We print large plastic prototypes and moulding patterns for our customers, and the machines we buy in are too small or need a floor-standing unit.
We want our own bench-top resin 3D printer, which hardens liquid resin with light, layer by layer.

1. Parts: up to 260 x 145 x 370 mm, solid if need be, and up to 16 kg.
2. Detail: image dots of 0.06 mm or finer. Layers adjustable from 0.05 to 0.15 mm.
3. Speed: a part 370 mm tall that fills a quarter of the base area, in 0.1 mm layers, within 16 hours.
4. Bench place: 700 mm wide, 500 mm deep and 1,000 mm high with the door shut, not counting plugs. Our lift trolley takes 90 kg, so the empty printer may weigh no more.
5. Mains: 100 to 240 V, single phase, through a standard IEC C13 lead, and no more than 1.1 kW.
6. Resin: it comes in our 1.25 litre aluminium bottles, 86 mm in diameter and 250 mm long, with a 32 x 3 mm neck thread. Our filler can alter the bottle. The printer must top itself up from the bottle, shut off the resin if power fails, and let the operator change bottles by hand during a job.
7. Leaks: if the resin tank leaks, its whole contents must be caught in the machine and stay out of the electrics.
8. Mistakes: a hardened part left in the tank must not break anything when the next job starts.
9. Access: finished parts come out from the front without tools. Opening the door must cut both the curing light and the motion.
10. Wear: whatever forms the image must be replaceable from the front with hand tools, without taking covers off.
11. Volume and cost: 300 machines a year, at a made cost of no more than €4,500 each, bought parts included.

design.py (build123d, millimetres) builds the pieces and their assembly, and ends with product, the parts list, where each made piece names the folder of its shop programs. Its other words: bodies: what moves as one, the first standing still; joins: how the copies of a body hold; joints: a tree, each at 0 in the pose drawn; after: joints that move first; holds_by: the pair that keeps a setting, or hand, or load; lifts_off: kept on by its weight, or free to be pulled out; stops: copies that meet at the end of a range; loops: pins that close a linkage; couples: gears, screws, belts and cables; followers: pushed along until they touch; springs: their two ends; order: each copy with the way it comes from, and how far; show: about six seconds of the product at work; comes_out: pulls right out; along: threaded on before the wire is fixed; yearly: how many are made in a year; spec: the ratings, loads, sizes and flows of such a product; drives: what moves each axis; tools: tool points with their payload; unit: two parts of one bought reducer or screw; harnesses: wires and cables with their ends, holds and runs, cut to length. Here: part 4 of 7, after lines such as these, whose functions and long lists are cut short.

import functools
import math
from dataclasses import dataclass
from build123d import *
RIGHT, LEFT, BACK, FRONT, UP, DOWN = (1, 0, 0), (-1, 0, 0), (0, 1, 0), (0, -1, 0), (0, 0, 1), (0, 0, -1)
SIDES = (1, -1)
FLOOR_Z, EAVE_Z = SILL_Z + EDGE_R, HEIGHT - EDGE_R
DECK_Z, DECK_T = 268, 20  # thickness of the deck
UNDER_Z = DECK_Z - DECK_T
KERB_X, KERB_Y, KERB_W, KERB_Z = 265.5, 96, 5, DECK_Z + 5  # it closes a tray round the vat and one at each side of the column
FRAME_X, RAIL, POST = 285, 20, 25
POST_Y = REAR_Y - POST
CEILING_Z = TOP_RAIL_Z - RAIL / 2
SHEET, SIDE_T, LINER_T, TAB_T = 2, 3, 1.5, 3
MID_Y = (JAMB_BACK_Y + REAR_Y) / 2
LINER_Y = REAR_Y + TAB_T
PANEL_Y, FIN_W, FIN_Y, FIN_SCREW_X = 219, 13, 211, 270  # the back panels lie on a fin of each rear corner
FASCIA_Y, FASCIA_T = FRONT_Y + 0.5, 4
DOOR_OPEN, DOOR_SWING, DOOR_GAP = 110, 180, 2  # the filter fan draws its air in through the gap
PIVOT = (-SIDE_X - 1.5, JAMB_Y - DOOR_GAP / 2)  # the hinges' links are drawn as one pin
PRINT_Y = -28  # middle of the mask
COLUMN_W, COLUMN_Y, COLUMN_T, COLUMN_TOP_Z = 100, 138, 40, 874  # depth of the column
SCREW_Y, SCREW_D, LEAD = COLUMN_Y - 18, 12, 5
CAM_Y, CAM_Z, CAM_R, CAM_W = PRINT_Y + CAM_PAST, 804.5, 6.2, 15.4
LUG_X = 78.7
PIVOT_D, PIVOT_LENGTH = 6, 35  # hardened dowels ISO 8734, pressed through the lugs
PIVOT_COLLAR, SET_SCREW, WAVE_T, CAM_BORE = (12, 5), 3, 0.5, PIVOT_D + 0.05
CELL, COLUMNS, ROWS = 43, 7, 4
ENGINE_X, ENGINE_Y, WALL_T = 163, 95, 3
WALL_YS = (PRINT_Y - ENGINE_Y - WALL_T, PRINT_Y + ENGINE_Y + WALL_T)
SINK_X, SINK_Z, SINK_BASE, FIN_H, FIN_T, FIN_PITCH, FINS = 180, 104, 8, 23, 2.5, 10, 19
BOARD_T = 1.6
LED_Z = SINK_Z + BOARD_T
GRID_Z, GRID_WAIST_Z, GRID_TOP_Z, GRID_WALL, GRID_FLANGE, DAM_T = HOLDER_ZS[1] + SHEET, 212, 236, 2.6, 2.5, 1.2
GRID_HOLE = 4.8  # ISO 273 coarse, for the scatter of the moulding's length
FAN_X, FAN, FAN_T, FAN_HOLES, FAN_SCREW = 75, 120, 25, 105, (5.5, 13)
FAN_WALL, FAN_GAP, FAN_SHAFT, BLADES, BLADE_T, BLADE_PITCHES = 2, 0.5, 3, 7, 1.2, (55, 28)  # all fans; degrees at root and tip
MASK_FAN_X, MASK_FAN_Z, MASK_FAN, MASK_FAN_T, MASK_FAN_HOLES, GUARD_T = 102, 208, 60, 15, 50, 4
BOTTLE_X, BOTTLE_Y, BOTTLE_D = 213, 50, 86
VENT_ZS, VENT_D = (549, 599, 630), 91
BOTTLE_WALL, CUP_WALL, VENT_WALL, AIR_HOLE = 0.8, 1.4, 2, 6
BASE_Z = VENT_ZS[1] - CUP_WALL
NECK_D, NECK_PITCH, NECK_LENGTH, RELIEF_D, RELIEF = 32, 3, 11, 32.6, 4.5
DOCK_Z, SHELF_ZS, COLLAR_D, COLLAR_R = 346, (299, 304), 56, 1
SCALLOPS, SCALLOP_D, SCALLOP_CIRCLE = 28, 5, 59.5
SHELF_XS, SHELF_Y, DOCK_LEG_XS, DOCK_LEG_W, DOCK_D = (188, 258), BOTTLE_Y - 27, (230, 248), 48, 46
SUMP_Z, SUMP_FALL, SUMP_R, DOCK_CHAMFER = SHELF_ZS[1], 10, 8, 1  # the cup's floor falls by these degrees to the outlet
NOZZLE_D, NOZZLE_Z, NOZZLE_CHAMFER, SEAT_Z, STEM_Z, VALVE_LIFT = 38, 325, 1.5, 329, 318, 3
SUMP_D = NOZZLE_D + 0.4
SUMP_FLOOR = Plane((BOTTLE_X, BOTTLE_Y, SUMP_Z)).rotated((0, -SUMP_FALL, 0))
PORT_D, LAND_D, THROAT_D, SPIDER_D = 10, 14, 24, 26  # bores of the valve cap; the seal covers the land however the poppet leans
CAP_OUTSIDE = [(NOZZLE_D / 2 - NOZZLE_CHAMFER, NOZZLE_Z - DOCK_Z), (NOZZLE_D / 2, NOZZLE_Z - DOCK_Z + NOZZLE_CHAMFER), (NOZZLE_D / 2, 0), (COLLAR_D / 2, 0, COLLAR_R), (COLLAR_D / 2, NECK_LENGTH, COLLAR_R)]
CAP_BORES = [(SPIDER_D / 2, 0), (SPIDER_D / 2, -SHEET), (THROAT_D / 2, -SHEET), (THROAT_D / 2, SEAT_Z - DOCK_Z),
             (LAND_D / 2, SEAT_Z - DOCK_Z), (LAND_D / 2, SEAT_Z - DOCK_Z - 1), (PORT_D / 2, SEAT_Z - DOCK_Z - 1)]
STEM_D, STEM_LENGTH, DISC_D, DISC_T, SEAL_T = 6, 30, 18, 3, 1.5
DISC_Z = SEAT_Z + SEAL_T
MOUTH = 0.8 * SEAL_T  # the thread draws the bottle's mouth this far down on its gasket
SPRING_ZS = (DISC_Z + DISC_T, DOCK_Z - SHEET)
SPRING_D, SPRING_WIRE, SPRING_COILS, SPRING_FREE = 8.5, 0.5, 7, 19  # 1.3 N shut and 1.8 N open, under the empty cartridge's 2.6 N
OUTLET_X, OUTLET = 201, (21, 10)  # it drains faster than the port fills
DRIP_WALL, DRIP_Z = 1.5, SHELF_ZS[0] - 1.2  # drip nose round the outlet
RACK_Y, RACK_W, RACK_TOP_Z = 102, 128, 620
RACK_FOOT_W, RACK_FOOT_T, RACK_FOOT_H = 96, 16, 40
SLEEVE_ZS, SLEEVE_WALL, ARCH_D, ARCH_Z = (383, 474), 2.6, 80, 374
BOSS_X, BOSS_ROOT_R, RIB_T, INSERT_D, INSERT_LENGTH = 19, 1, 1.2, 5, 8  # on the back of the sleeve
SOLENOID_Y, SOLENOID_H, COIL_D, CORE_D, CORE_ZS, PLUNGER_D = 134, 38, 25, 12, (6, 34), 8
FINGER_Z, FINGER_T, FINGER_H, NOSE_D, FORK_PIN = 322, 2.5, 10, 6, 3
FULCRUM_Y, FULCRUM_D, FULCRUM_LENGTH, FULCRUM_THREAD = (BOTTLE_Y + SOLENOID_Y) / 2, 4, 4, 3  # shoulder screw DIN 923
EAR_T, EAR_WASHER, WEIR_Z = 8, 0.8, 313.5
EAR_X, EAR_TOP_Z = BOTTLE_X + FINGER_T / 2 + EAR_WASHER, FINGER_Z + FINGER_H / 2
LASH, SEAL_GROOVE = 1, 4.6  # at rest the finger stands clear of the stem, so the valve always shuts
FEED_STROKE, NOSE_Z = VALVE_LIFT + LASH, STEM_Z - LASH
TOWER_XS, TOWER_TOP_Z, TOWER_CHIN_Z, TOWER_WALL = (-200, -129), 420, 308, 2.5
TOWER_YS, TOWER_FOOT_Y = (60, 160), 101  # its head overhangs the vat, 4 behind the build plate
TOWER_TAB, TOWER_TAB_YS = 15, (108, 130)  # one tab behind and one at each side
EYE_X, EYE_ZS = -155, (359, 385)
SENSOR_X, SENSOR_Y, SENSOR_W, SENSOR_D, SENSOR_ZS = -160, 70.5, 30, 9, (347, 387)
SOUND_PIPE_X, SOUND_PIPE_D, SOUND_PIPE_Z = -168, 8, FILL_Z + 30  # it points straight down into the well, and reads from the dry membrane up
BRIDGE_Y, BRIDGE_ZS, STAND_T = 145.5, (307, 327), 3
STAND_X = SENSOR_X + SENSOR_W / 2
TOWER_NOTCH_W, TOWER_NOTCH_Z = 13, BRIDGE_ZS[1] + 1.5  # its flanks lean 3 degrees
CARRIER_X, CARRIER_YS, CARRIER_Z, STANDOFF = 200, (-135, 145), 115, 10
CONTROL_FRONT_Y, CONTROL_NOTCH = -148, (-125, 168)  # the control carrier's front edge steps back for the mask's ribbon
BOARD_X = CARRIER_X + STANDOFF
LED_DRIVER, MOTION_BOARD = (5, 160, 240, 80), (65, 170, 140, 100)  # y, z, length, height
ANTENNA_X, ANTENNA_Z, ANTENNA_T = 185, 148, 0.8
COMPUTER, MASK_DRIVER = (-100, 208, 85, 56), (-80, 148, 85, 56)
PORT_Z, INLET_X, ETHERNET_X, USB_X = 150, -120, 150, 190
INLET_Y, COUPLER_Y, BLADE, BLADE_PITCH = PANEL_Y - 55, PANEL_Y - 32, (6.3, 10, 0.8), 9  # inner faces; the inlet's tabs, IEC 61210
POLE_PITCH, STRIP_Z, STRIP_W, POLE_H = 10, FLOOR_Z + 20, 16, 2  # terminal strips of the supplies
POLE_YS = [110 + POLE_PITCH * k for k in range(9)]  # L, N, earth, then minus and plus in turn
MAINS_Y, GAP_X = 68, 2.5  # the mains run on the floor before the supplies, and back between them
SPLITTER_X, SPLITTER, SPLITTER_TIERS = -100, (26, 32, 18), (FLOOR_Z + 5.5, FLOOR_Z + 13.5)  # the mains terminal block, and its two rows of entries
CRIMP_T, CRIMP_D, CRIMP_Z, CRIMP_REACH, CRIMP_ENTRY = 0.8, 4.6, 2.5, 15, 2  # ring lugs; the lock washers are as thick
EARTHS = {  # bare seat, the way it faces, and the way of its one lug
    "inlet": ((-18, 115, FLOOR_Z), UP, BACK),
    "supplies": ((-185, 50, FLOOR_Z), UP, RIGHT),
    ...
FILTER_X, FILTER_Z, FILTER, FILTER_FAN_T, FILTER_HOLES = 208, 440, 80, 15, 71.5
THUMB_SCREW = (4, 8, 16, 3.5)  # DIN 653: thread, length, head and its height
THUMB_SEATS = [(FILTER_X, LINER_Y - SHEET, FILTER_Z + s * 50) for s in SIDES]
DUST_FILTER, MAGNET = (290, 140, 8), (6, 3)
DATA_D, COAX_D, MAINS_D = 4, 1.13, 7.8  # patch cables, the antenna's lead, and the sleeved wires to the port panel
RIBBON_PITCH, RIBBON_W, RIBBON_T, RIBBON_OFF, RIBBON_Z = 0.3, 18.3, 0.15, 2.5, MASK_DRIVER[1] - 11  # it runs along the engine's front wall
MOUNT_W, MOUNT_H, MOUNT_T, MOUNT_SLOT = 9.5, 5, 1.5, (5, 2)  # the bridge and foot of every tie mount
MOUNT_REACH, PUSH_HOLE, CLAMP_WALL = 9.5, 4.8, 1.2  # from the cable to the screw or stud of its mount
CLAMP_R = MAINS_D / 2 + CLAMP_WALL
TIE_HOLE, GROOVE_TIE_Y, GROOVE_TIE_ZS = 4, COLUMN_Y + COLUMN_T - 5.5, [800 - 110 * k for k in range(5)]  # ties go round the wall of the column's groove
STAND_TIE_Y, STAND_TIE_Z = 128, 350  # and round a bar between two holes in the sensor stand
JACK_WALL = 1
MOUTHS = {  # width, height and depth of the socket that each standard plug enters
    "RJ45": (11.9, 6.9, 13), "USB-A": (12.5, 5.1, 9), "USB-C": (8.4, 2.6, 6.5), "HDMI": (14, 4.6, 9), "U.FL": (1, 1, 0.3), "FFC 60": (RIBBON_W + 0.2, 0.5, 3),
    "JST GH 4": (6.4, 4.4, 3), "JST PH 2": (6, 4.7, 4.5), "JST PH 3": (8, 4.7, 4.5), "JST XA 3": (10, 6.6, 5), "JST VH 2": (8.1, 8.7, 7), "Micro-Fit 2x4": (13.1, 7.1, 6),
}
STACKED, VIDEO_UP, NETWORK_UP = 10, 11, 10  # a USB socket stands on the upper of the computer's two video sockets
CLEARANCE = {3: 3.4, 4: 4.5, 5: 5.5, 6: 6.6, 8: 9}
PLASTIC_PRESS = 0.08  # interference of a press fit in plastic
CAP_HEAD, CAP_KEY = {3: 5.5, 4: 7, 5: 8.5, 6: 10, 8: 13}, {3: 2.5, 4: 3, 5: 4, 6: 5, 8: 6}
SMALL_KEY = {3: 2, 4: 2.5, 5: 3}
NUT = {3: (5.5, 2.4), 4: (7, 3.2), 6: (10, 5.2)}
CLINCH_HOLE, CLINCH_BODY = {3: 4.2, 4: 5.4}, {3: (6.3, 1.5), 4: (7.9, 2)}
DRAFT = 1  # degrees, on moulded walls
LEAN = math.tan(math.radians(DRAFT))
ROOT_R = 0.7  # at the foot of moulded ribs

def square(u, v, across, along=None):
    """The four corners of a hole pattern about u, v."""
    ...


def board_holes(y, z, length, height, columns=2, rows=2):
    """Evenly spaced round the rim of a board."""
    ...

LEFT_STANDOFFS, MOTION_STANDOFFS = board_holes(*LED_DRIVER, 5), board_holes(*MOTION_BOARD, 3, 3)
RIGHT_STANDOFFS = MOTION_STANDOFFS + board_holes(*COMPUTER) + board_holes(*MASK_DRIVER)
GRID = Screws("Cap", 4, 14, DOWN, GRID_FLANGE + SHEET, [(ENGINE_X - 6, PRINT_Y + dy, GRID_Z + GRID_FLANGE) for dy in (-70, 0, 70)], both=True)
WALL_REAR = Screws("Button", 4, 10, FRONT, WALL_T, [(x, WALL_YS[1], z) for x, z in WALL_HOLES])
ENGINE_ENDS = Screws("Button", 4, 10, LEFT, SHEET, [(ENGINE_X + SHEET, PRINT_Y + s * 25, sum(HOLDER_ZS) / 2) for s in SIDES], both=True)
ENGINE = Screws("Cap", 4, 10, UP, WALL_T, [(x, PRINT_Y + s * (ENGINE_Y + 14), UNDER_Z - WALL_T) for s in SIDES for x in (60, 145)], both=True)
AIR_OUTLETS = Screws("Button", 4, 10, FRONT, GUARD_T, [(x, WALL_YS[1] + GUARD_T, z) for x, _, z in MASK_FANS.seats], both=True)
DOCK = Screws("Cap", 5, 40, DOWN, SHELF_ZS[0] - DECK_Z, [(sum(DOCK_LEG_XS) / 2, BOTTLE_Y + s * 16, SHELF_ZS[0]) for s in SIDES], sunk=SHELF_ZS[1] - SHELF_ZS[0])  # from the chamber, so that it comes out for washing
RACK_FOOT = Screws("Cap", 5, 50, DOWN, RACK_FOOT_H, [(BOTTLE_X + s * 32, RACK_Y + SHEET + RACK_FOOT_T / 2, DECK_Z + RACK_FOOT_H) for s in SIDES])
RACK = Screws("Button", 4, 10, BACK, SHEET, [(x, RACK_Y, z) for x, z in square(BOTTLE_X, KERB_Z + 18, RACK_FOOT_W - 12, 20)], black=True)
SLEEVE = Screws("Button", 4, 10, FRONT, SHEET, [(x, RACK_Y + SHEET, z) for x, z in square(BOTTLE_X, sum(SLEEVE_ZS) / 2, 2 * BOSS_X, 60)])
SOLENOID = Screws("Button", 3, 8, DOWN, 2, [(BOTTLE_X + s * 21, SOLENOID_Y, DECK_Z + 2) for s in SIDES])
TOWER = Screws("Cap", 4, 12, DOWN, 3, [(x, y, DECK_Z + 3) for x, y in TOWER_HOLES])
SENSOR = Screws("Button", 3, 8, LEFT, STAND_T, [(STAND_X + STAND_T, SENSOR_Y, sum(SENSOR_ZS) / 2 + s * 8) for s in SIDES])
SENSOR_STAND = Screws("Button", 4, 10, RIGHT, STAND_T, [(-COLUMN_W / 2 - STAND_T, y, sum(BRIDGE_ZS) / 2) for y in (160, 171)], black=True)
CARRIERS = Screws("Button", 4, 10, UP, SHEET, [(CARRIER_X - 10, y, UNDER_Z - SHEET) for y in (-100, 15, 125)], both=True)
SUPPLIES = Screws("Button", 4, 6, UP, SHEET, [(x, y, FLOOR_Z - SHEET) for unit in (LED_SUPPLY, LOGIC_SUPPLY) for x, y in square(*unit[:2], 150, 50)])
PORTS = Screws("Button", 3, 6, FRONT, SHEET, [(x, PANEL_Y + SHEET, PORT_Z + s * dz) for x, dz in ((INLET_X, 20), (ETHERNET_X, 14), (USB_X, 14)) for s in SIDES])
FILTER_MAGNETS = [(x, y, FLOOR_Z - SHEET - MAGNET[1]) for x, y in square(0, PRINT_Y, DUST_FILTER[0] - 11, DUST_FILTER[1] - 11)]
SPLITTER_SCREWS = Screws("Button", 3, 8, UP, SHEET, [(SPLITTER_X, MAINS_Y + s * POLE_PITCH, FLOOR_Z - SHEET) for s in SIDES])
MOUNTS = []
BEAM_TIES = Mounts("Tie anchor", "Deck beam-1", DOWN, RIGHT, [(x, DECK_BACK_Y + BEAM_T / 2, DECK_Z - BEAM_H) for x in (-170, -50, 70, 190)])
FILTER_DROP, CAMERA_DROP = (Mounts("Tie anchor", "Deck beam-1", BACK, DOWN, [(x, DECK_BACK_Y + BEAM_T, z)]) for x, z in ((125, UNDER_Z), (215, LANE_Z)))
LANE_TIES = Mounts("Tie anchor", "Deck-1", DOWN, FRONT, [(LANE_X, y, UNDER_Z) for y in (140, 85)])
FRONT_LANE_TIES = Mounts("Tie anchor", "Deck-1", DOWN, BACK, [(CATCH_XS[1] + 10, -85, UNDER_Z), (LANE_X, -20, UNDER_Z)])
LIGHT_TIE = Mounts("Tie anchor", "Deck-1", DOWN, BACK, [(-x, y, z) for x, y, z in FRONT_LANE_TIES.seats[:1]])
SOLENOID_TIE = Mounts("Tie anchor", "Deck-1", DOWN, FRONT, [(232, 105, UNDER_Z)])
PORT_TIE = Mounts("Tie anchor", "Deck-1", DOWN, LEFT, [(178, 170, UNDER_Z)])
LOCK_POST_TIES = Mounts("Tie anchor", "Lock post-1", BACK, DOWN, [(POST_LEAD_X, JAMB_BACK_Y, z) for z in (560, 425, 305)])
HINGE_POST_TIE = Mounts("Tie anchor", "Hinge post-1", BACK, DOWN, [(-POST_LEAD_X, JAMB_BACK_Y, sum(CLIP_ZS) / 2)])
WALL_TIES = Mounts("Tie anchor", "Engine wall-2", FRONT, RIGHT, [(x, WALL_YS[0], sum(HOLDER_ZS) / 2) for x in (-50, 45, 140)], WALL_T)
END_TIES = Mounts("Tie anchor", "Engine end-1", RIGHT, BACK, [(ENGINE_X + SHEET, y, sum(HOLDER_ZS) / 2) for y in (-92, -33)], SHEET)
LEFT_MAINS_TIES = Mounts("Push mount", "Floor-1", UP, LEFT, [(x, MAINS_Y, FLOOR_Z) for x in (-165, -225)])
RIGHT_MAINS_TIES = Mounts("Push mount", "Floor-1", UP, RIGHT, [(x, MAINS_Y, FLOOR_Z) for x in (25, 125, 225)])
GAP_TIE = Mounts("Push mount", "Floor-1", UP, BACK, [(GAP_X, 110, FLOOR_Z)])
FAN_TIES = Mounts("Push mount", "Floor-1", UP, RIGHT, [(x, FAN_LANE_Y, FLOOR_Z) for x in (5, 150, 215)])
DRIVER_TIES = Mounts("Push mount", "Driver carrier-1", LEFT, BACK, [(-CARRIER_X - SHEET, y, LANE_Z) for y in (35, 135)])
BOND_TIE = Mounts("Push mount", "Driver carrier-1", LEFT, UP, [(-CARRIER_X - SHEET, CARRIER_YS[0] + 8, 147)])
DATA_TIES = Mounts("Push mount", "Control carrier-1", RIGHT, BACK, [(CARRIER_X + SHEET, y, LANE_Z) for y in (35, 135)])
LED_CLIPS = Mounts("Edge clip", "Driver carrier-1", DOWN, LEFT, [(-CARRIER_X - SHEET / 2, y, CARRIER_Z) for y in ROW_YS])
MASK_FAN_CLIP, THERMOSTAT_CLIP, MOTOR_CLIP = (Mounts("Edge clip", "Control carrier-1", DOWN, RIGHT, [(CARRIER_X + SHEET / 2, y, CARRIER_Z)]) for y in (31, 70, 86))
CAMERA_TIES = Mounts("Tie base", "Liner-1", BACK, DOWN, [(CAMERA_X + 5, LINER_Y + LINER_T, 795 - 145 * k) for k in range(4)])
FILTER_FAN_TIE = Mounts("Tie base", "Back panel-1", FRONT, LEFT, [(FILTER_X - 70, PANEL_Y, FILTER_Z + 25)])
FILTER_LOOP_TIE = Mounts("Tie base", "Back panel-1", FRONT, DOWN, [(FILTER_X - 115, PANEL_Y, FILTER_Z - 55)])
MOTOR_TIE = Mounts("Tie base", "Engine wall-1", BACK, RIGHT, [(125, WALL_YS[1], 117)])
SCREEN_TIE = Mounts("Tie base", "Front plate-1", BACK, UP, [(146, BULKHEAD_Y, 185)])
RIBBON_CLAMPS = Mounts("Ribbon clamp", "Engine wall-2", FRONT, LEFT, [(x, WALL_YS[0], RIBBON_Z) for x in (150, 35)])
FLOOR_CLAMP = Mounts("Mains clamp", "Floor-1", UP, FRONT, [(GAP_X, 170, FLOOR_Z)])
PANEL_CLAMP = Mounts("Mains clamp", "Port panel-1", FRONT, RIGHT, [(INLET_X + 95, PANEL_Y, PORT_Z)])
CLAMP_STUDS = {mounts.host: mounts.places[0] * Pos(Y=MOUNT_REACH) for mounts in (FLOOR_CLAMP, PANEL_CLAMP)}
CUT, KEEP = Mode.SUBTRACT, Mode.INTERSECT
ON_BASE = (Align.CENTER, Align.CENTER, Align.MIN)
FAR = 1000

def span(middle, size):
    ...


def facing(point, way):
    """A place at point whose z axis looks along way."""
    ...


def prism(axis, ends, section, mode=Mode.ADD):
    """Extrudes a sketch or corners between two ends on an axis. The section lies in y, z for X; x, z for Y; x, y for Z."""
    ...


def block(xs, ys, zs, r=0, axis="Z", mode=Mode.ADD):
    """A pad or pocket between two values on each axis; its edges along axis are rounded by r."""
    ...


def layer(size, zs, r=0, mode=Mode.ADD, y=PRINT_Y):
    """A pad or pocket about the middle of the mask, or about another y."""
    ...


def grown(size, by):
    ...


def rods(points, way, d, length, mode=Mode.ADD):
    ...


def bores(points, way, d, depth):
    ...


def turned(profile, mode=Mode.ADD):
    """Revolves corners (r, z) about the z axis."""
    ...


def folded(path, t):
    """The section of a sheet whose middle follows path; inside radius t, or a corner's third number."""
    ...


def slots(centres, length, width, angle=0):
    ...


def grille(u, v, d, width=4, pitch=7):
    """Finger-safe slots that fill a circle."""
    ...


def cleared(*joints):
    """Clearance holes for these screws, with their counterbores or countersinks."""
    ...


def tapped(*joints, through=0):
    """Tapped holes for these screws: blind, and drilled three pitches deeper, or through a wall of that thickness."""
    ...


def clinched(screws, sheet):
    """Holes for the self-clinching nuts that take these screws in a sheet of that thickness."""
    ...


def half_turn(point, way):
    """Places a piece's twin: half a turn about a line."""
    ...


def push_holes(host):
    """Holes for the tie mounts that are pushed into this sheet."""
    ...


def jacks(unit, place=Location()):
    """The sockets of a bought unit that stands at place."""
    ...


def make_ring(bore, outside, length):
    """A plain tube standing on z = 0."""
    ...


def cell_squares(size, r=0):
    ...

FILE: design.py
def make_baffle_grid():
    """Each cell is cored from both ends. A dam at each end sends the cooling air over the lenses."""
    height, length = GRID_TOP_Z - GRID_Z, 2 * ENGINE_X - 1
    spread = round(height * LEAN, 1)
    with BuildPart() as grid:
        with BuildSketch(Plane.XY.offset(GRID_Z)) as foot, Locations((0, PRINT_Y)):
            Rectangle(*grown((COLUMNS * CELL, ROWS * CELL), spread + 0.6))
            with Locations((0, CELL / 2)):
                Rectangle(length - 2, DAM_T + 2 * spread)
            fillet(foot.vertices(), spread + 0.4)
        extrude(amount=height, taper=DRAFT)
        layer((length, 2 * ENGINE_Y - 6), (GRID_Z, GRID_Z + GRID_FLANGE), 2)
        fillet(grid.edges(Select.NEW).group_by(Axis.Z)[-1], ROOT_R)
        for end in (GRID_Z, GRID_TOP_Z):
            extrude(Plane.XY.offset(GRID_WAIST_Z) * cell_squares(CELL - GRID_WALL, 0.7), end - GRID_WAIST_Z, taper=-DRAFT, mode=CUT)
        bores([seat for seat, _ in GRID.places], DOWN, GRID_HOLE, GRID_FLANGE)
    return grid.part


def make_engine_wall():
    y, z = PRINT_Y + ENGINE_Y + WALL_T / 2, UNDER_Z - WALL_T / 2
    with BuildPart() as wall:
        prism("X", (-ENGINE_X, ENGINE_X), folded([(y, SINK_Z - SINK_BASE - FIN_H), (y, z), (y + 19, z)], WALL_T))
        for s in SIDES:
            prism("Y", span(y, WALL_T), grille(s * MASK_FAN_X, MASK_FAN_Z, MASK_FAN - 6, 5), CUT)
        cleared(WALL_REAR, ENGINE)
        bores([(-x, WALL_YS[1], z) for x, _, z in WALL_TIES.screws[0].seats], FRONT, CLEARANCE[3], WALL_T)  # for the tie anchors of the front copy
        clinched(AIR_OUTLETS, WALL_T)
    return wall.part


def make_engine_end():
    with BuildPart() as end:
        block((ENGINE_X, ENGINE_X + SHEET), span(PRINT_Y, 2 * (ENGINE_Y + WALL_T)), (LED_Z + 1, UNDER_Z - 0.5), 2, "X")
        cleared(ENGINE_ENDS, *END_TIES.screws)
    return end.part


def make_fan(size, thick, holes):
    """The frame; the stator hangs from four struts at its outlet. The air leaves along z."""
    with BuildPart() as fan:
        block(span(0, size), span(0, size), (0, thick), 5)
        bores([(0, 0, 0)], UP, size - 2 * FAN_WALL, thick)
        bores([(x, y, 0) for x, y in square(0, 0, holes)], UP, 4.4, thick)
        with Locations((0, 0, thick - FAN_WALL)):
            Cylinder(size / 6, FAN_WALL, align=ON_BASE)
            with PolarLocations(0, 2, 45, 180):
                Box(size, 2 * FAN_WALL, FAN_WALL, align=ON_BASE)
        rods([(0, 0, thick)], DOWN, size / 3 - 2 * (FAN_WALL + FAN_GAP), thick - FAN_WALL - 2 * FAN_GAP)
        bores([(0, 0, 0)], UP, FAN_SHAFT, thick - FAN_WALL)
    return fan.part


def make_fan_rotor(size, thick):
    """A cup over the stator, with its shaft and twisted blades."""
    hub, tip, shaft = size / 6, size / 2 - FAN_WALL - 2 * FAN_GAP, FAN_SHAFT / 2 - 0.02
    low, high = FAN_GAP, thick - FAN_WALL - FAN_GAP
    with BuildPart() as blade:
        for r, pitch in zip((hub / 2, size / 2), BLADE_PITCHES):
            with BuildSketch(Plane.YZ.offset(r)), Locations((0, (low + high) / 2)):
                Rectangle((high - low - 2 * BLADE_T) / math.sin(math.radians(pitch)), BLADE_T, rotation=-pitch)
        loft(ruled=True)
        Cylinder(tip, thick, align=ON_BASE, mode=KEEP)
    with BuildPart() as rotor:
        turned([(0, low), (hub, low, 1), (hub, high), (0, high)])
        with PolarLocations(0, BLADES):
            add(blade.part)
        bores([(0, 0, low + FAN_WALL)], UP, 2 * (hub - FAN_WALL), thick)
        rods([(0, 0, low)], UP, 2 * shaft, thick - FAN_WALL - low)
    return rotor.part


def make_dust_filter():
    """It cleans all the air that the engine fans blow into the base, and is pulled off the steel floor by hand."""
    size, top = DUST_FILTER[:2], FLOOR_Z - SHEET
    low = top - DUST_FILTER[2]
    with BuildPart() as frame:  # the mesh on the slots is left out
        layer(size, (low, top), 8)
        layer(grown(size, -8), (low + SHEET, top), 3, CUT)
        for s in SIDES:
            prism("Z", (low, top), grille(s * FAN_X, PRINT_Y, FAN, 11, 13), CUT)
        bores(FILTER_MAGNETS, UP, MAGNET[0] - PLASTIC_PRESS, MAGNET[1])
    return frame.part


def make_filter_magnet():
    with BuildPart() as magnet:
        rods([(0, 0, 0)], UP, *MAGNET)
    return magnet.part


def make_fan_guard():
    """Its black louvres keep stray light inside."""
    with BuildPart() as guard:  # the louvres are drawn as straight slots
        block(span(0, MASK_FAN), span(0, MASK_FAN), (0, GUARD_T), 5)
        prism("Z", (0, GUARD_T), grille(0, 0, MASK_FAN - 6, 5), CUT)
        bores([(x, y, 0) for x, y in square(0, 0, MASK_FAN_HOLES)], UP, CLEARANCE[4], GUARD_T)
    return guard.part


# ---------------------------------------------------------------- Resin feed
def make_dock():
    at = (BOTTLE_X, BOTTLE_Y)
    with BuildPart() as cup:
        rods([(*at, DOCK_Z)], DOWN, SUMP_D, DOCK_Z - DECK_Z)
        split(bisect_by=SUMP_FLOOR)
        fillet(cup.edges().sort_by(Axis.Z)[0], SUMP_R)
    with BuildPart() as dock:
        block(SHELF_XS, (SHELF_Y, RACK_Y - 3), SHELF_ZS, 5)
        block(DOCK_LEG_XS, span(BOTTLE_Y, DOCK_LEG_W), (DECK_Z, SHELF_ZS[0]), 5)
        rods([(*at, SHELF_ZS[1])], UP, DOCK_D, DOCK_Z - SHELF_ZS[1])
        prism("Z", (DRIP_Z, SHELF_ZS[0]), slots([(OUTLET_X, BOTTLE_Y)], *grown(OUTLET, DRIP_WALL), 90))
        add(cup.part, mode=CUT)
        block(span(BOTTLE_X, 10), (BOTTLE_Y, RACK_Y), (WEIR_Z, DOCK_Z), mode=CUT)  # way of the finger
        chamfer(dock.edges().group_by(Axis.Z)[-1], DOCK_CHAMFER)
        prism("Z", (DRIP_Z, WEIR_Z), slots([(OUTLET_X, BOTTLE_Y)], *OUTLET, 90), CUT)
        block((EAR_X, EAR_X + EAR_T), span(FULCRUM_Y, FINGER_H), (SHELF_ZS[1], EAR_TOP_Z), 1)
        bores([(EAR_X, FULCRUM_Y, FINGER_Z)], RIGHT, FULCRUM_THREAD, EAR_T)
        cleared(DOCK)
    return dock.part


def make_holder_back():
    x0, x1 = span(BOTTLE_X, RACK_W - SHEET)
    y = RACK_Y + SHEET / 2
    with BuildPart() as back:
        prism("Z", (KERB_Z + 0.5, RACK_TOP_Z), folded([(x0, y + 24), (x0, y), (x1, y), (x1, y + 24)], SHEET))
        block(span(BOTTLE_X, FINGER_T + 5), (RACK_Y, RACK_Y + SHEET), span(FINGER_Z, FINGER_H + 5), 2, "Y", CUT)
        cleared(RACK, SLEEVE)
    return back.part


def make_holder_foot():
    with BuildPart() as foot:
        block(span(BOTTLE_X, RACK_FOOT_W), (RACK_Y + SHEET, RACK_Y + SHEET + RACK_FOOT_T), (DECK_Z, DECK_Z + RACK_FOOT_H))
        cleared(RACK_FOOT)
        tapped(RACK)
    return foot.part


def sleeve_cone(wall, mode=Mode.ADD):
    """The sleeve's bore, grown by wall."""
    low, high = SLEEVE_ZS
    r = (BOTTLE_D + 1) / 2 + wall
    with Locations((BOTTLE_X, BOTTLE_Y, low)):
        Cone(r + LEAN * (high - low), r, high - low, align=ON_BASE, mode=mode)


def sleeve_arch(mode=CUT):
    rods([(BOTTLE_X, BOTTLE_Y, ARCH_Z)], FRONT, ARCH_D, BOTTLE_D, mode)


def make_holder_sleeve():
    reach, mouths = 13, [(x, RACK_Y, z) for x, _, z in SLEEVE.seats]
    with BuildPart() as bosses:  # two pairs, each tied by a rib
        with BuildSketch(Plane.XZ.offset(-RACK_Y)) as ends:
            with Locations(*[(x, z) for x, _, z in mouths]):
                Circle(INSERT_D)
            with Locations(*[(BOTTLE_X + s * BOSS_X, sum(SLEEVE_ZS) / 2) for s in SIDES]):
                Rectangle(RIB_T, mouths[0][2] - mouths[1][2])
            fillet([v for v in ends.vertices() if abs(abs(v.X - BOTTLE_X) - BOSS_X) < RIB_T], 2 * RIB_T)
        extrude(amount=reach, taper=-DRAFT)
    with BuildPart() as sleeve:
        sleeve_cone(SLEEVE_WALL)
        add(bosses.part)
        fillet(sleeve.edges(Select.NEW), BOSS_ROOT_R)
        sleeve_cone(0, CUT)
        sleeve_arch()
        bores(mouths, FRONT, INSERT_D, INSERT_LENGTH + 1.5)
        fillet(sleeve.edges(Select.LAST).group_by(Axis.Y)[0], BOSS_ROOT_R)
    return sleeve.part


def make_bottle():
    """Mouth down on its gasket, which lies on z = 0; its base is pierced for the air valve."""
    r, neck, top, wall = BOTTLE_D / 2, NECK_D / 2, BASE_Z - DOCK_Z, BOTTLE_WALL
    shoulder, lip = NECK_LENGTH + MOUTH, MOUTH + 2
    with BuildPart() as bottle:
        turned([(THROAT_D / 2, lip), (THROAT_D / 2, MOUTH), (neck, MOUTH), (neck, shoulder), (24, shoulder), (r, 26, 20), (r, top, 4), (AIR_HOLE / 2, top),
                (AIR_HOLE / 2, top - wall), (r - wall, top - wall, 3.2), (r - wall, 26.4, 19.2), (23.7, shoulder + wall), (neck - 2, shoulder + wall), (neck - 2, lip)])
    return bottle.part


def make_air_valve():
    """Duckbill: it lets air follow the resin in, and no resin out of the upright bottle. Its flange lies on z = 0."""
    r = AIR_HOLE / 2
    with BuildPart() as valve:
        turned([(1.5, 1), (r + 2, 1), (r + 2, 0), (r, 0), (r, -BOTTLE_WALL), (r + 0.6, -BOTTLE_WALL), (r - 0.4, -3), (r - 0.4, -9), (0, -9), (0, -8), (1.5, -3)])
        prism("X", (-FAR, FAR), [(0.4, -9), (7, 1), (-7, 1), (-0.4, -9)], KEEP)
    return valve.part


def make_base_cup():
    """Bonded over the bottle's base at z = 0; the ring on it locates the vent cap."""
    r, mouth, ring, top = BOTTLE_D / 2 + 0.1, VENT_ZS[0] - BASE_Z, VENT_D / 2 - VENT_WALL - 0.15, CUP_WALL + 2.5
    wide = r - LEAN * mouth
    with BuildPart() as cup:
        turned([(wide, mouth), (wide + CUP_WALL, mouth), (r + CUP_WALL - LEAN * CUP_WALL, CUP_WALL), (ring, CUP_WALL, 0.15), (ring, top), (ring - 1, top), (ring - 1, CUP_WALL, ROOT_R),
                (AIR_HOLE, CUP_WALL), (AIR_HOLE, 0), (r, 0, ROOT_R)])
    return cup.part


def make_vent_cap():
    """The cartridge's grip, and its foot when upright. Air reaches the valve through the hole in its crown."""
    r, top = VENT_D / 2, VENT_ZS[2] - VENT_ZS[1]
    under = top - VENT_WALL
    with BuildPart() as cap:
        turned([(r - VENT_WALL, 0), (r, 0), (r - LEAN * top, top, 3), (1, top), (1.1, under), (r - VENT_WALL - LEAN * under, under, 1)])
    return cap.part


def make_valve_cap():
    """Its collar rests on the dock at z = 0."""
    thread = [(NECK_D / 2, NECK_LENGTH), (NECK_D / 2, RELIEF), (RELIEF_D / 2, RELIEF), (RELIEF_D / 2, 0)]
    with BuildPart() as cap:
        turned(CAP_OUTSIDE + thread + CAP_BORES + [(PORT_D / 2, NOZZLE_Z - DOCK_Z)])
        with PolarLocations(SCALLOP_CIRCLE / 2, SCALLOPS):
            Cylinder(SCALLOP_D / 2, NECK_LENGTH, align=ON_BASE, mode=CUT)
    return cap.part

def make_valve_spider():
    """Pressed down on its shoulder, it keeps spring and poppet in the cap while that is off the bottle."""
    with BuildPart() as spider:
        Cylinder((SPIDER_D + PLASTIC_PRESS) / 2, SHEET, align=ON_BASE)
        bores([(0, 0, 0)], UP, STEM_D + 0.3, SHEET)
        with PolarLocations(8.5, 6):
            Cylinder(2.5, SHEET, align=ON_BASE, mode=CUT)
    return spider.part


def make_poppet():
    """The tip of its stem is z = 0. The seal snaps into the groove under the disc."""
    stem, groove, disc, seat, under = STEM_D / 2, SEAL_GROOVE / 2, DISC_D / 2, SEAT_Z - STEM_Z, DISC_Z - STEM_Z
    with BuildPart() as poppet:
        turned([(0, 0), (stem, 0), (stem, seat), (groove, seat), (groove, under), (disc, under), (disc, under + DISC_T), (stem, under + DISC_T), (stem, STEM_LENGTH), (0, STEM_LENGTH)])
    return poppet.part


def make_valve_seal():
    return make_ring(SEAL_GROOVE - 0.4, DISC_D, SEAL_T)


def make_neck_gasket():
    return make_ring(THROAT_D, NECK_D - 0.2, SEAL_T)


def make_valve_spring():
    return make_ring(SPRING_D - 2 * SPRING_WIRE, SPRING_D, SPRING_ZS[1] - SPRING_ZS[0])


def make_valve_finger():
    """A rocker: the solenoid pulls its fork down, and its nose lifts the poppet. The nose hangs lowest, so resin drips off inside the dock."""
    xs, (low, high), tail = span(BOTTLE_X, FINGER_T), span(FINGER_Z, FINGER_H), SOLENOID_Y + 5
    knee, neck = FULCRUM_Y - FINGER_H, NOSE_Z - 1.5
    with BuildPart() as finger:
        prism("X", xs, [(BOTTLE_Y, NOSE_Z - NOSE_D), (knee, low, 10), (tail, low, 1), (tail, high, 1), (knee, high, 10), (BOTTLE_Y + 4, neck, 3), (BOTTLE_Y, neck)])
        rods([(xs[0], BOTTLE_Y, NOSE_Z - NOSE_D / 2)], RIGHT, NOSE_D, FINGER_T)
        prism("X", xs, slots([(tail, FINGER_Z)], 15, FORK_PIN + 0.2), CUT)
        bores([(xs[0], FULCRUM_Y, FINGER_Z)], RIGHT, FULCRUM_D, FINGER_T)
    return finger.part


def make_fulcrum_screw():
    """DIN 923, M3 x 4; the shoulder ends at z = 0."""
    r, top = FULCRUM_D / 2 - 0.02, FULCRUM_LENGTH + 1.8
    with BuildPart() as screw:
        turned([(0, -4.5), (FULCRUM_THREAD / 2, -4.5), (FULCRUM_THREAD / 2, 0), (r, 0), (r, FULCRUM_LENGTH), (3.5, FULCRUM_LENGTH), (3.5, top, 0.6), (0, top)])
        block(span(0, 0.8), (-FAR, FAR), (top - 0.9, top), mode=CUT)
    return screw.part


def make_solenoid():
    with BuildPart() as solenoid:  # a coil in an open frame
        block(span(0, 30), span(0, 26), (0, SOLENOID_H), 1, "Y")
        block(span(0, 26), span(0, 26), (2, SOLENOID_H - 2), mode=CUT)
        rods([(0, 0, 2)], UP, COIL_D, SOLENOID_H - 4)
        block(span(0, 52), span(0, 14), (0, 2), 2)
        bores([(x - BOTTLE_X, 0, 0) for x, _, _ in SOLENOID.seats], UP, CLEARANCE[3], 2)
        bores([(0, 0, CORE_ZS[1])], DOWN, CORE_D + 0.1, CORE_ZS[1] - CORE_ZS[0] + FEED_STROKE)
        bores([(0, 0, CORE_ZS[1])], UP, PLUNGER_D + 0.1, SOLENOID_H)
    return solenoid.part


def make_solenoid_plunger():
    pin_z = FINGER_Z - DECK_Z
    with BuildPart() as plunger:  # with clevis and pin
        turned([(0, CORE_ZS[0]), (CORE_D / 2, CORE_ZS[0]), (CORE_D / 2, CORE_ZS[1]), (PLUNGER_D / 2, CORE_ZS[1]), (PLUNGER_D / 2, pin_z + 4), (0, pin_z + 4)])
        block(span(0, FINGER_T + 0.6), (-FAR, FAR), (pin_z - FINGER_H / 2 - 1, FAR), mode=CUT)
        rods([(-FINGER_T, 0, pin_z)], RIGHT, FORK_PIN, 2 * FINGER_T)
    return plunger.part


def tower_window(mode=CUT):
    block(span(EYE_X, 12), (0, TOWER_YS[0] + 3 * TOWER_WALL), EYE_ZS, 1, "Y", mode)


def tower_recess(mode=CUT):
    """Room under the chin for vat and kerb."""
    prism("X", (-FAR, 0), [(0, DECK_Z), (TOWER_FOOT_Y + 3, DECK_Z), (TOWER_FOOT_Y, TOWER_CHIN_Z, 5), (0, TOWER_CHIN_Z)], mode)


def tower_notch(mode=CUT):
    """It straddles the sensor's stand."""
    front, back = span(BRIDGE_Y, TOWER_NOTCH_W)
    prism("X", (STAND_X, 0), [(front, DECK_Z), (back, DECK_Z), (BRIDGE_Y + STAND_T, TOWER_NOTCH_Z, 1.5), (BRIDGE_Y - STAND_T, TOWER_NOTCH_Z, 1.5)], mode)


def tower_body():
    """The tower's outside, solid."""
    (x0, x1), (y0, y1), top = TOWER_XS, TOWER_YS, TOWER_TOP_Z
    lean = LEAN * (top - DECK_Z)
    with BuildPart(mode=Mode.PRIVATE) as body:
        prism("X", (-FAR, 0), [(y0, DECK_Z), (y0 + lean, top - 31, 4), (y0 + 14, top - 6, 4), (y0 + 24, top, 8), (y1 - lean, top, 4), (y1, DECK_Z)])
        prism("Y", (0, FAR), [(x0, DECK_Z), (x0 + 2 * lean, 2 * top - DECK_Z), (x1 - 2 * lean, 2 * top - DECK_Z), (x1, DECK_Z)], KEEP)
        sides = body.faces().sort_by(Axis.X)
        fillet([e for face in (sides[0], sides[-1]) for e in face.edges() if e.center().Z > DECK_Z + 1], 3.5)
    return body.part


def make_sensor_tower():
    (x0, x1), y1 = TOWER_XS, TOWER_YS[1]
    with BuildPart() as tower:
        add(tower_body())
        offset(amount=-TOWER_WALL, openings=tower.faces().sort_by(Axis.Z)[0])
        tower_window()  # it shows the sensor's lamps
        tower_recess()
        tower_notch()
        for xs, ys in (((x0 + 4, x1 - 4), (y1 - 2, y1 + TOWER_TAB)), ((x0 - TOWER_TAB, x0 + 2), TOWER_TAB_YS), ((x1 - 2, x1 + TOWER_TAB), TOWER_TAB_YS)):
            block(xs, ys, (DECK_Z, DECK_Z + TOWER.grip), 1.5)
            fillet(tower.edges(Select.NEW).group_by(Axis.Z)[-1], ROOT_R)
        cleared(TOWER)
    return tower.part


def make_sensor_stand():
    """It reaches from the column into the tower, so that the level is measured from the lift's own datum."""
    root, x, front, back = -(COLUMN_W + STAND_T) / 2, STAND_X + STAND_T / 2, 116, BRIDGE_Y - 2 * STAND_T
    nose, (low, top) = SENSOR_Y - SENSOR_D / 2, span(sum(SENSOR_ZS) / 2, 30)
    with BuildPart() as stand:
        prism("Z", BRIDGE_ZS, folded([(root, COLUMN_Y + COLUMN_T), (root, BRIDGE_Y), (x, BRIDGE_Y), (x, front)], STAND_T))
        prism("X", span(x, STAND_T), [(front, BRIDGE_ZS[1]), (back, BRIDGE_ZS[1]), (back, top, 20), (nose, top, 2), (nose, low, 2), (front, low, 10)])
        bores([(STAND_X, y, STAND_TIE_Z) for y in span(STAND_TIE_Y, 2 * TIE_HOLE)], RIGHT, TIE_HOLE, STAND_T)
        cleared(SENSOR, SENSOR_STAND)
    return stand.part


def make_level_sensor():
    """Its echo comes off clear and black resin alike. One off the mask's tape, 3.5 below the membrane, means that the vat is missing, and bars the feed."""
    with BuildPart() as sensor:
        block(span(SENSOR_X, SENSOR_W), span(SENSOR_Y, SENSOR_D), SENSOR_ZS, 1)
        rods([(SOUND_PIPE_X, SENSOR_Y, SOUND_PIPE_Z)], UP, SOUND_PIPE_D, SENSOR_ZS[0] - SOUND_PIPE_Z)
        bores([(SOUND_PIPE_X, SENSOR_Y, SOUND_PIPE_Z)], UP, SOUND_PIPE_D / 2, SENSOR_ZS[0] - SOUND_PIPE_Z)
        rods([(EYE_X, SENSOR_Y - SENSOR_D / 2, z) for z in span(sum(EYE_ZS) / 2, 10)], FRONT, 3, 1)  # lamps
        tapped(SENSOR, through=10)
    return sensor.part


# ---------------------------------------------------------------- Electrics
def board_carrier(side, front_y, standoffs):
    x, z = side * (CARRIER_X + SHEET / 2), UNDER_Z - SHEET / 2
    prism("Y", (front_y, CARRIER_YS[1]), folded([(x, CARRIER_Z), (x, z), (x - side * 18, z)], SHEET))
    bores([(side * CARRIER_X, y, z) for y, z in standoffs], (side, 0, 0), CLINCH_HOLE[3], SHEET)
    cleared(CARRIERS)


def make_driver_carrier():
    with BuildPart() as carrier:
        board_carrier(-1, CARRIER_YS[0], LEFT_STANDOFFS)
        push_holes("Driver carrier-1")
    return carrier.part


def make_control_carrier():
    with BuildPart() as carrier:
        board_carrier(1, CONTROL_FRONT_Y, RIGHT_STANDOFFS)
        block((0, FAR), (-FAR, CONTROL_NOTCH[0]), (0, CONTROL_NOTCH[1]), 4, "X", CUT)
        push_holes("Control carrier-1")
    return carrier.part


def on_carrier(layout):
    return facing((BOARD_X, *layout[:2]), RIGHT)


def bare_board(layout, holes):
    y, z, length, height = layout
    block(span(0, length), span(0, height), (0, BOARD_T), 3)
    bores([(u - y, v - z, 0) for u, v in holes], UP, 3.2, BOARD_T)


def make_led_driver():
    with BuildPart() as board:
        bare_board(LED_DRIVER, LEFT_STANDOFFS)
    return board.part


def make_motion_board():
    with BuildPart() as board:
        bare_board(MOTION_BOARD, MOTION_STANDOFFS)
    return board.part


def make_computer():
    end = COMPUTER[2] / 2
    with BuildPart() as computer:
        bare_board(COMPUTER, board_holes(*COMPUTER))
        with Locations((-8, 0)):  # processor's heat sink
            Box(28, 28, 5, align=ON_BASE)
            with GridLocations(4.5, 0, 7, 1):
                Box(1, 28, 12, align=ON_BASE)
        block((-end, MOUTHS["HDMI"][2] + JACK_WALL - end), span(VIDEO_UP, 14), (0, BOARD_T + STACKED + JACK_WALL))  # body of the stacked pair
        block((end - 21, end), span(NETWORK_UP, 16), (0, BOARD_T + 13.5))  # and of the Ethernet socket
        jacks("Computer", on_carrier(COMPUTER))
    return computer.part


def make_mask_driver():
    with BuildPart() as driver:
        bare_board(MASK_DRIVER, board_holes(*MASK_DRIVER))
        block(span(0, 20), span(0, 20), (0, 8))
        jacks("Mask driver", on_carrier(MASK_DRIVER))
    return driver.part


def strip_x(layout):
    """A supply's terminal strip lies at its outer end."""
    x, _, length, *_ = layout
    return x + math.copysign(length - STRIP_W, x) / 2


def make_supply(layout, fan=0):
    x, y, length, width, height = layout
    side, lid, strip = math.copysign(1, x), span(FLOOR_Z + height, 2), strip_x(layout)
    with BuildPart() as supply:
        block(span(x, length), span(y, width), (FLOOR_Z, FLOOR_Z + height), 1)
        block(span(strip, STRIP_W), span(y, width - 16), (STRIP_Z + 3 * POLE_H, FAR), mode=CUT)
        for pole in POLE_YS:  # screws between barriers; their clear clip-on cover is left out
            block(span(strip, STRIP_W), span(pole, 8.5), (STRIP_Z - POLE_H, FAR), mode=CUT)
        rods([(strip, pole, STRIP_Z) for pole in POLE_YS], DOWN, 7.5, POLE_H)
        prism("Z", lid, slots([(strip - side * (20 + 7 * k), y) for k in range(6 if fan else 25)], width - 30, 3, 90), CUT)
        if fan:
            prism("Z", lid, grille(x - side * length / 4, y, fan), CUT)
        tapped(SUPPLIES, through=5)
    return supply.part


def make_mains_block():
    """Three poles side by side; each has two push-in entries at either end."""
    length, width, height = SPLITTER
    with BuildPart() as terminals:
        block(span(SPLITTER_X, length), span(MAINS_Y, width), (FLOOR_Z, FLOOR_Z + height), 1)
        for s in SIDES:
            bores([(SPLITTER_X + s * length / 2, MAINS_Y + k * POLE_PITCH, z) for k in (-1, 0, 1) for z in SPLITTER_TIERS], (-s, 0, 0), 4.4, 10)
            bores([(SPLITTER_X + s * length / 4, MAINS_Y + k * POLE_PITCH, FLOOR_Z + height) for k in (-1, 0, 1)], DOWN, 5, 1)  # release buttons
        tapped(SPLITTER_SCREWS, through=7)
    return terminals.part


def make_ring_lug():
    """About its hole, lying on z = 0; the barrel points along x, and is drawn crimped shut."""
    mouth = (CRIMP_REACH, 0, CRIMP_Z)
    with BuildPart() as lug:
        add(make_ring(4.3, 8, CRIMP_T))
        block((3, CRIMP_REACH), span(0, 3), (0, CRIMP_T))
        rods([mouth], LEFT, CRIMP_D, 8)
        bores([mouth], LEFT, 3, CRIMP_ENTRY)
    return lug.part


def make_mains_inlet():
    """IEC 60320 C14 with fuse drawer, rocker and filter can."""
    face = PANEL_Y + SHEET + 1
    with BuildPart() as inlet:
        block(span(INLET_X, 62), (PANEL_Y - 5, PANEL_Y), span(PORT_Z, 48), 4, "Y")
        block(span(INLET_X, 57.4), (INLET_Y, face), span(PORT_Z, 28.4), 1, "Y")
        for k in (-1, 0, 1):
            block(span(INLET_X, BLADE[0]), (INLET_Y - BLADE[1], INLET_Y), span(PORT_Z + k * BLADE_PITCH, BLADE[2]))
        x = INLET_X - 14
        prism("Y", (face - 17, face), [(x - 12.2, PORT_Z - 8.2, 1), (x + 12.2, PORT_Z - 8.2, 1), (x + 12.2, PORT_Z + 3), (x + 7, PORT_Z + 8.2), (x - 7, PORT_Z + 8.2), (x - 12.2, PORT_Z + 3)], CUT)
        for dx, dz in ((-7, -2), (0, 2), (7, -2)):
            block(span(x + dx, 2), (face - 17, face - 3), span(PORT_Z + dz, 4))
        block(span(INLET_X + 6, 8), (face, face + 0.6), span(PORT_Z, 22), 1, "Y")
        prism("X", span(INLET_X + 19, 11), [(face, PORT_Z - 9), (face + 1.4, PORT_Z + 9), (face, PORT_Z + 9)])
        tapped(PORTS, through=5)
    return inlet.part


def make_antenna():
    """On the back of the fascia, in a window of the front plate."""
    with BuildPart() as antenna:
        block(span(ANTENNA_X, 12), (FASCIA_Y + FASCIA_T, FASCIA_Y + FASCIA_T + ANTENNA_T), span(ANTENNA_Z, 46), 1, "Y")
    return antenna.part


def tie_bridge():
    """Every mount stands on z = 0, and its cables run along x; the tie passes under them along y."""
    block(span(0, MOUNT_W), span(0, MOUNT_W), (0, MOUNT_H), 1)
    block(span(0, MOUNT_SLOT[0]), span(0, MOUNT_W), (MOUNT_T, MOUNT_T + MOUNT_SLOT[1]), mode=CUT)


def make_tie_anchor():
    with BuildPart() as anchor:
        tie_bridge()
        prism("Z", (0, MOUNT_T), slots([(MOUNT_REACH / 2, 0)], MOUNT_REACH + MOUNT_W - 1, MOUNT_W - 1))
        bores([(MOUNT_REACH, 0, 0)], UP, CLEARANCE[3], MOUNT_T)
    return anchor.part


def make_push_mount():
    r = PUSH_HOLE / 2
    with BuildPart() as mount:
        turned([(0, 0), (r - 0.05, 0), (r - 0.05, -SHEET), (r + 0.4, -SHEET), (r - 1, -SHEET - 4), (0, -SHEET - 4)])
        block(span(0, 1.6), span(0, MOUNT_W), (-FAR, 0), mode=CUT)
        tie_bridge()
    return mount.part


def make_edge_clip():
    with BuildPart() as clip:  # its steel claw is left out
        block(span(0, SHEET + 2 * MOUNT_T), span(0, MOUNT_W), (-6, 0))
        block(span(0, SHEET), span(0, MOUNT_W), (-FAR, 0), mode=CUT)
        tie_bridge()
    return clip.part


def make_tie_base():
    with BuildPart() as base:
        block(span(0, 2 * MOUNT_W), span(0, 2 * MOUNT_W), (0, MOUNT_T), 2)
        tie_bridge()
    return base.part


def make_ribbon_clamp():
    with BuildPart() as clamp:  # its lid is drawn latched, in one with its base
        block(span(0, 12), span(0, RIBBON_W + 8), (0, 2 * RIBBON_OFF), 2)
        block(span(0, 12), span(0, RIBBON_W + 1), span(RIBBON_OFF, 2 * RIBBON_T), mode=CUT)
    return clamp.part


def make_mains_clamp():
    """A P-clip; its two tabs lie on each other under the nut."""
    axis = [(-MOUNT_W / 2, 0, CLAMP_R)]
    with BuildPart() as clamp:
        block(span(0, MOUNT_W), (0, MOUNT_REACH + MOUNT_W / 2), (0, 2 * CLAMP_WALL))
        rods(axis, RIGHT, 2 * CLAMP_R, MOUNT_W)
        bores(axis, RIGHT, MAINS_D, MOUNT_W)
        bores([(0, MOUNT_REACH, 0)], UP, CLEARANCE[3], 2 * CLAMP_WALL)
    return clamp.part


def make_carbon_filter():
    """Its flange lies on the chamber's side of the liner, and its back on the fan."""
    ys = (LINER_Y - SHEET, PANEL_Y - FILTER_FAN_T)
    with BuildPart() as cassette:
        block(span(FILTER_X, FILTER), ys, span(FILTER_Z, FILTER), 4, "Y")
        block(span(FILTER_X, FILTER + 10), (ys[0], LINER_Y), span(FILTER_Z, FILTER + 38), 6, "Y")
        prism("Y", ys, grille(FILTER_X, FILTER_Z, FILTER - 8, 3), CUT)
        bores(THUMB_SEATS, BACK, CLEARANCE[THUMB_SCREW[0]], SHEET)
    return cassette.part


def make_port(jack, nose, mouth):
    """A panel coupler for RJ45 or USB-A."""
    x = jack.at[0]
    with BuildPart() as port:
        block(span(x, 20), (PANEL_Y - 5, PANEL_Y), span(PORT_Z, 36), 4, "Y")
        block(span(x, nose[0]), (COUPLER_Y, PANEL_Y + SHEET), span(PORT_Z, nose[1]), 1, "Y")
        block(span(x, mouth[0]), (PANEL_Y - 11, PANEL_Y + SHEET), span(PORT_Z, mouth[1]), mode=CUT)
        jacks(jack.unit)
        tapped(PORTS, through=5)
    return port.part


# ---------------------------------------------------------------- Fasteners
def hex_socket(key, top, depth):
    with BuildSketch(Plane.XY.offset(top), mode=Mode.PRIVATE) as sketch:
        RegularPolygon(key / 2, 6, major_radius=False)
    extrude(sketch.sketch, -depth, mode=CUT)


@functools.cache
def make_screw(kind, d, length):
    r = d / 2
    tip = [(0, -length), (r - 0.1 * d, -length), (r, 0.1 * d - length)]
    with BuildPart() as screw:
        if kind == "Cap":
            head = CAP_HEAD[d] / 2
            turned(tip + [(r, 0), (head, 0), (head, 0.9 * d), (head - 0.1 * d, d), (0, d)])
            hex_socket(CAP_KEY[d], d, 0.55 * d)
        elif kind == "Button":
            turned(tip + [(r, 0), (0.95 * d, 0), (0.95 * d, 0.1 * d), (0.72 * d, 0.38 * d), (0.4 * d, 0.55 * d), (0, 0.55 * d)])
            hex_socket(SMALL_KEY[d], 0.55 * d, 0.35 * d)
        else:
            turned(tip + [(r, -0.62 * d), (1.12 * d, 0), (0, 0)])
            hex_socket(SMALL_KEY[d], 0, 0.44 * d)
    return screw.part


def make_nut(d):
    flats, height = NUT[d]
    with BuildPart() as nut:
        with BuildSketch():
            RegularPolygon(flats / 2, 6, major_radius=False)
            Circle(d / 2, mode=CUT)
        extrude(amount=height)
    return nut.part


def make_clinch_nut(d):
    shank, (body, height) = CLINCH_HOLE[d] / 2, CLINCH_BODY[d]
    with BuildPart() as nut:
        turned([(d / 2, -0.9), (shank, -0.9), (shank, 0), (body / 2, 0), (body / 2, height), (d / 2, height)])
    return nut.part


def make_fan_screw():
    """Pan head with a cross recess; it forms its thread in the fan's frame."""
    d, length = FAN_SCREW
    with BuildPart() as screw:
        turned([(0, -length), (0.1 * d, -length), (d / 2, 0.8 * d - length), (d / 2, 0), (0.95 * d, 0), (0.95 * d, 0.48 * d), (0.64 * d, 0.83 * d), (0, 0.83 * d)])
        with Locations((0, 0, 0.83 * d)), PolarLocations(0, 2, 0, 180):
            Box(0.9 * d, 0.2 * d, 0.8 * d, mode=CUT)
    return screw.part


def make_insert():
    with BuildPart() as insert:
        turned([(2, -INSERT_LENGTH), (INSERT_D / 2, -INSERT_LENGTH), (INSERT_D / 2, 0), (2, 0)])
    return insert.part


def make_stud(d, length):
    with BuildPart() as stud:  # self-clinching; its head lies flush in the sheet and is left out
        turned([(0, 0), (d / 2, 0), (d / 2, length - 0.12 * d), (0.38 * d, length), (0, length)])
    return stud.part


def make_dowel(d, length):
    with BuildPart() as dowel:
        Cylinder(d / 2, length, align=ON_BASE)
        chamfer(dowel.edges().filter_by(GeomType.CIRCLE), 0.1 * d)
    return dowel.part


# ---------------------------------------------------------------- Assembly
HERE = Location()
DOOR = Pos(*PIVOT) * Rot(Z=-DOOR_OPEN) * Pos(-PIVOT[0], -PIVOT[1])
OTHER_SIDE = [HERE, half_turn((0, MID_Y, 0), UP)]
OTHER_END = [HERE, half_turn((0, PRINT_Y, 0), UP)]
LUGS = {name: Plane(seat, way, face).location for name, (seat, face, way) in EARTHS.items()}
FAN_PLACES = {
    "Engine fan": [Pos(s * FAN_X, PRINT_Y, FLOOR_Z) for s in SIDES],
    "Mask fan": [facing((s * MASK_FAN_X, WALL_YS[0] - MASK_FAN_T, MASK_FAN_Z), BACK) for s in SIDES],
    "Filter fan": [facing((FILTER_X, PANEL_Y - FILTER_FAN_T, FILTER_Z), BACK)],
}
COLLARS = [facing((s * (LUG_X - CAM_W - WAVE_T), CAM_Y, CAM_Z), (-s, 0, 0)) for s in SIDES]
SET_SCREW_ENDS = [(d / 2, 0, PIVOT_COLLAR[1] / 2) for d in (PIVOT_COLLAR[0], PIVOT_D)]
THUMB_NUTS = [facing((x, LINER_Y + LINER_T, z), BACK) for x, _, z in THUMB_SEATS]
BRACKETS = [Pos(s * FRAME_X, POST_Y, z) * Rot(Y=turn) for z, turn in ((DECK_Z, 0), (CEILING_Z, 180)) for s in SIDES]


def on_screw(z):
    return Pos(0, SCREW_Y, z)


def on_bottle(z):
    return Pos(BOTTLE_X, BOTTLE_Y, z)


def on_earth(name, z=0, layers=0):
    """Over an earth point's seat, by a length and a number of lugs and washers."""
    return facing(*EARTHS[name][:2]) * Pos(Z=z + layers * CRIMP_T)


def each(places, piece):
    return [place * piece for place in places]


def mounted(piece):
    """The places of all cable mounts of one kind."""
    return [place for mounts in MOUNTS if mounts.piece == piece for place in mounts.places]
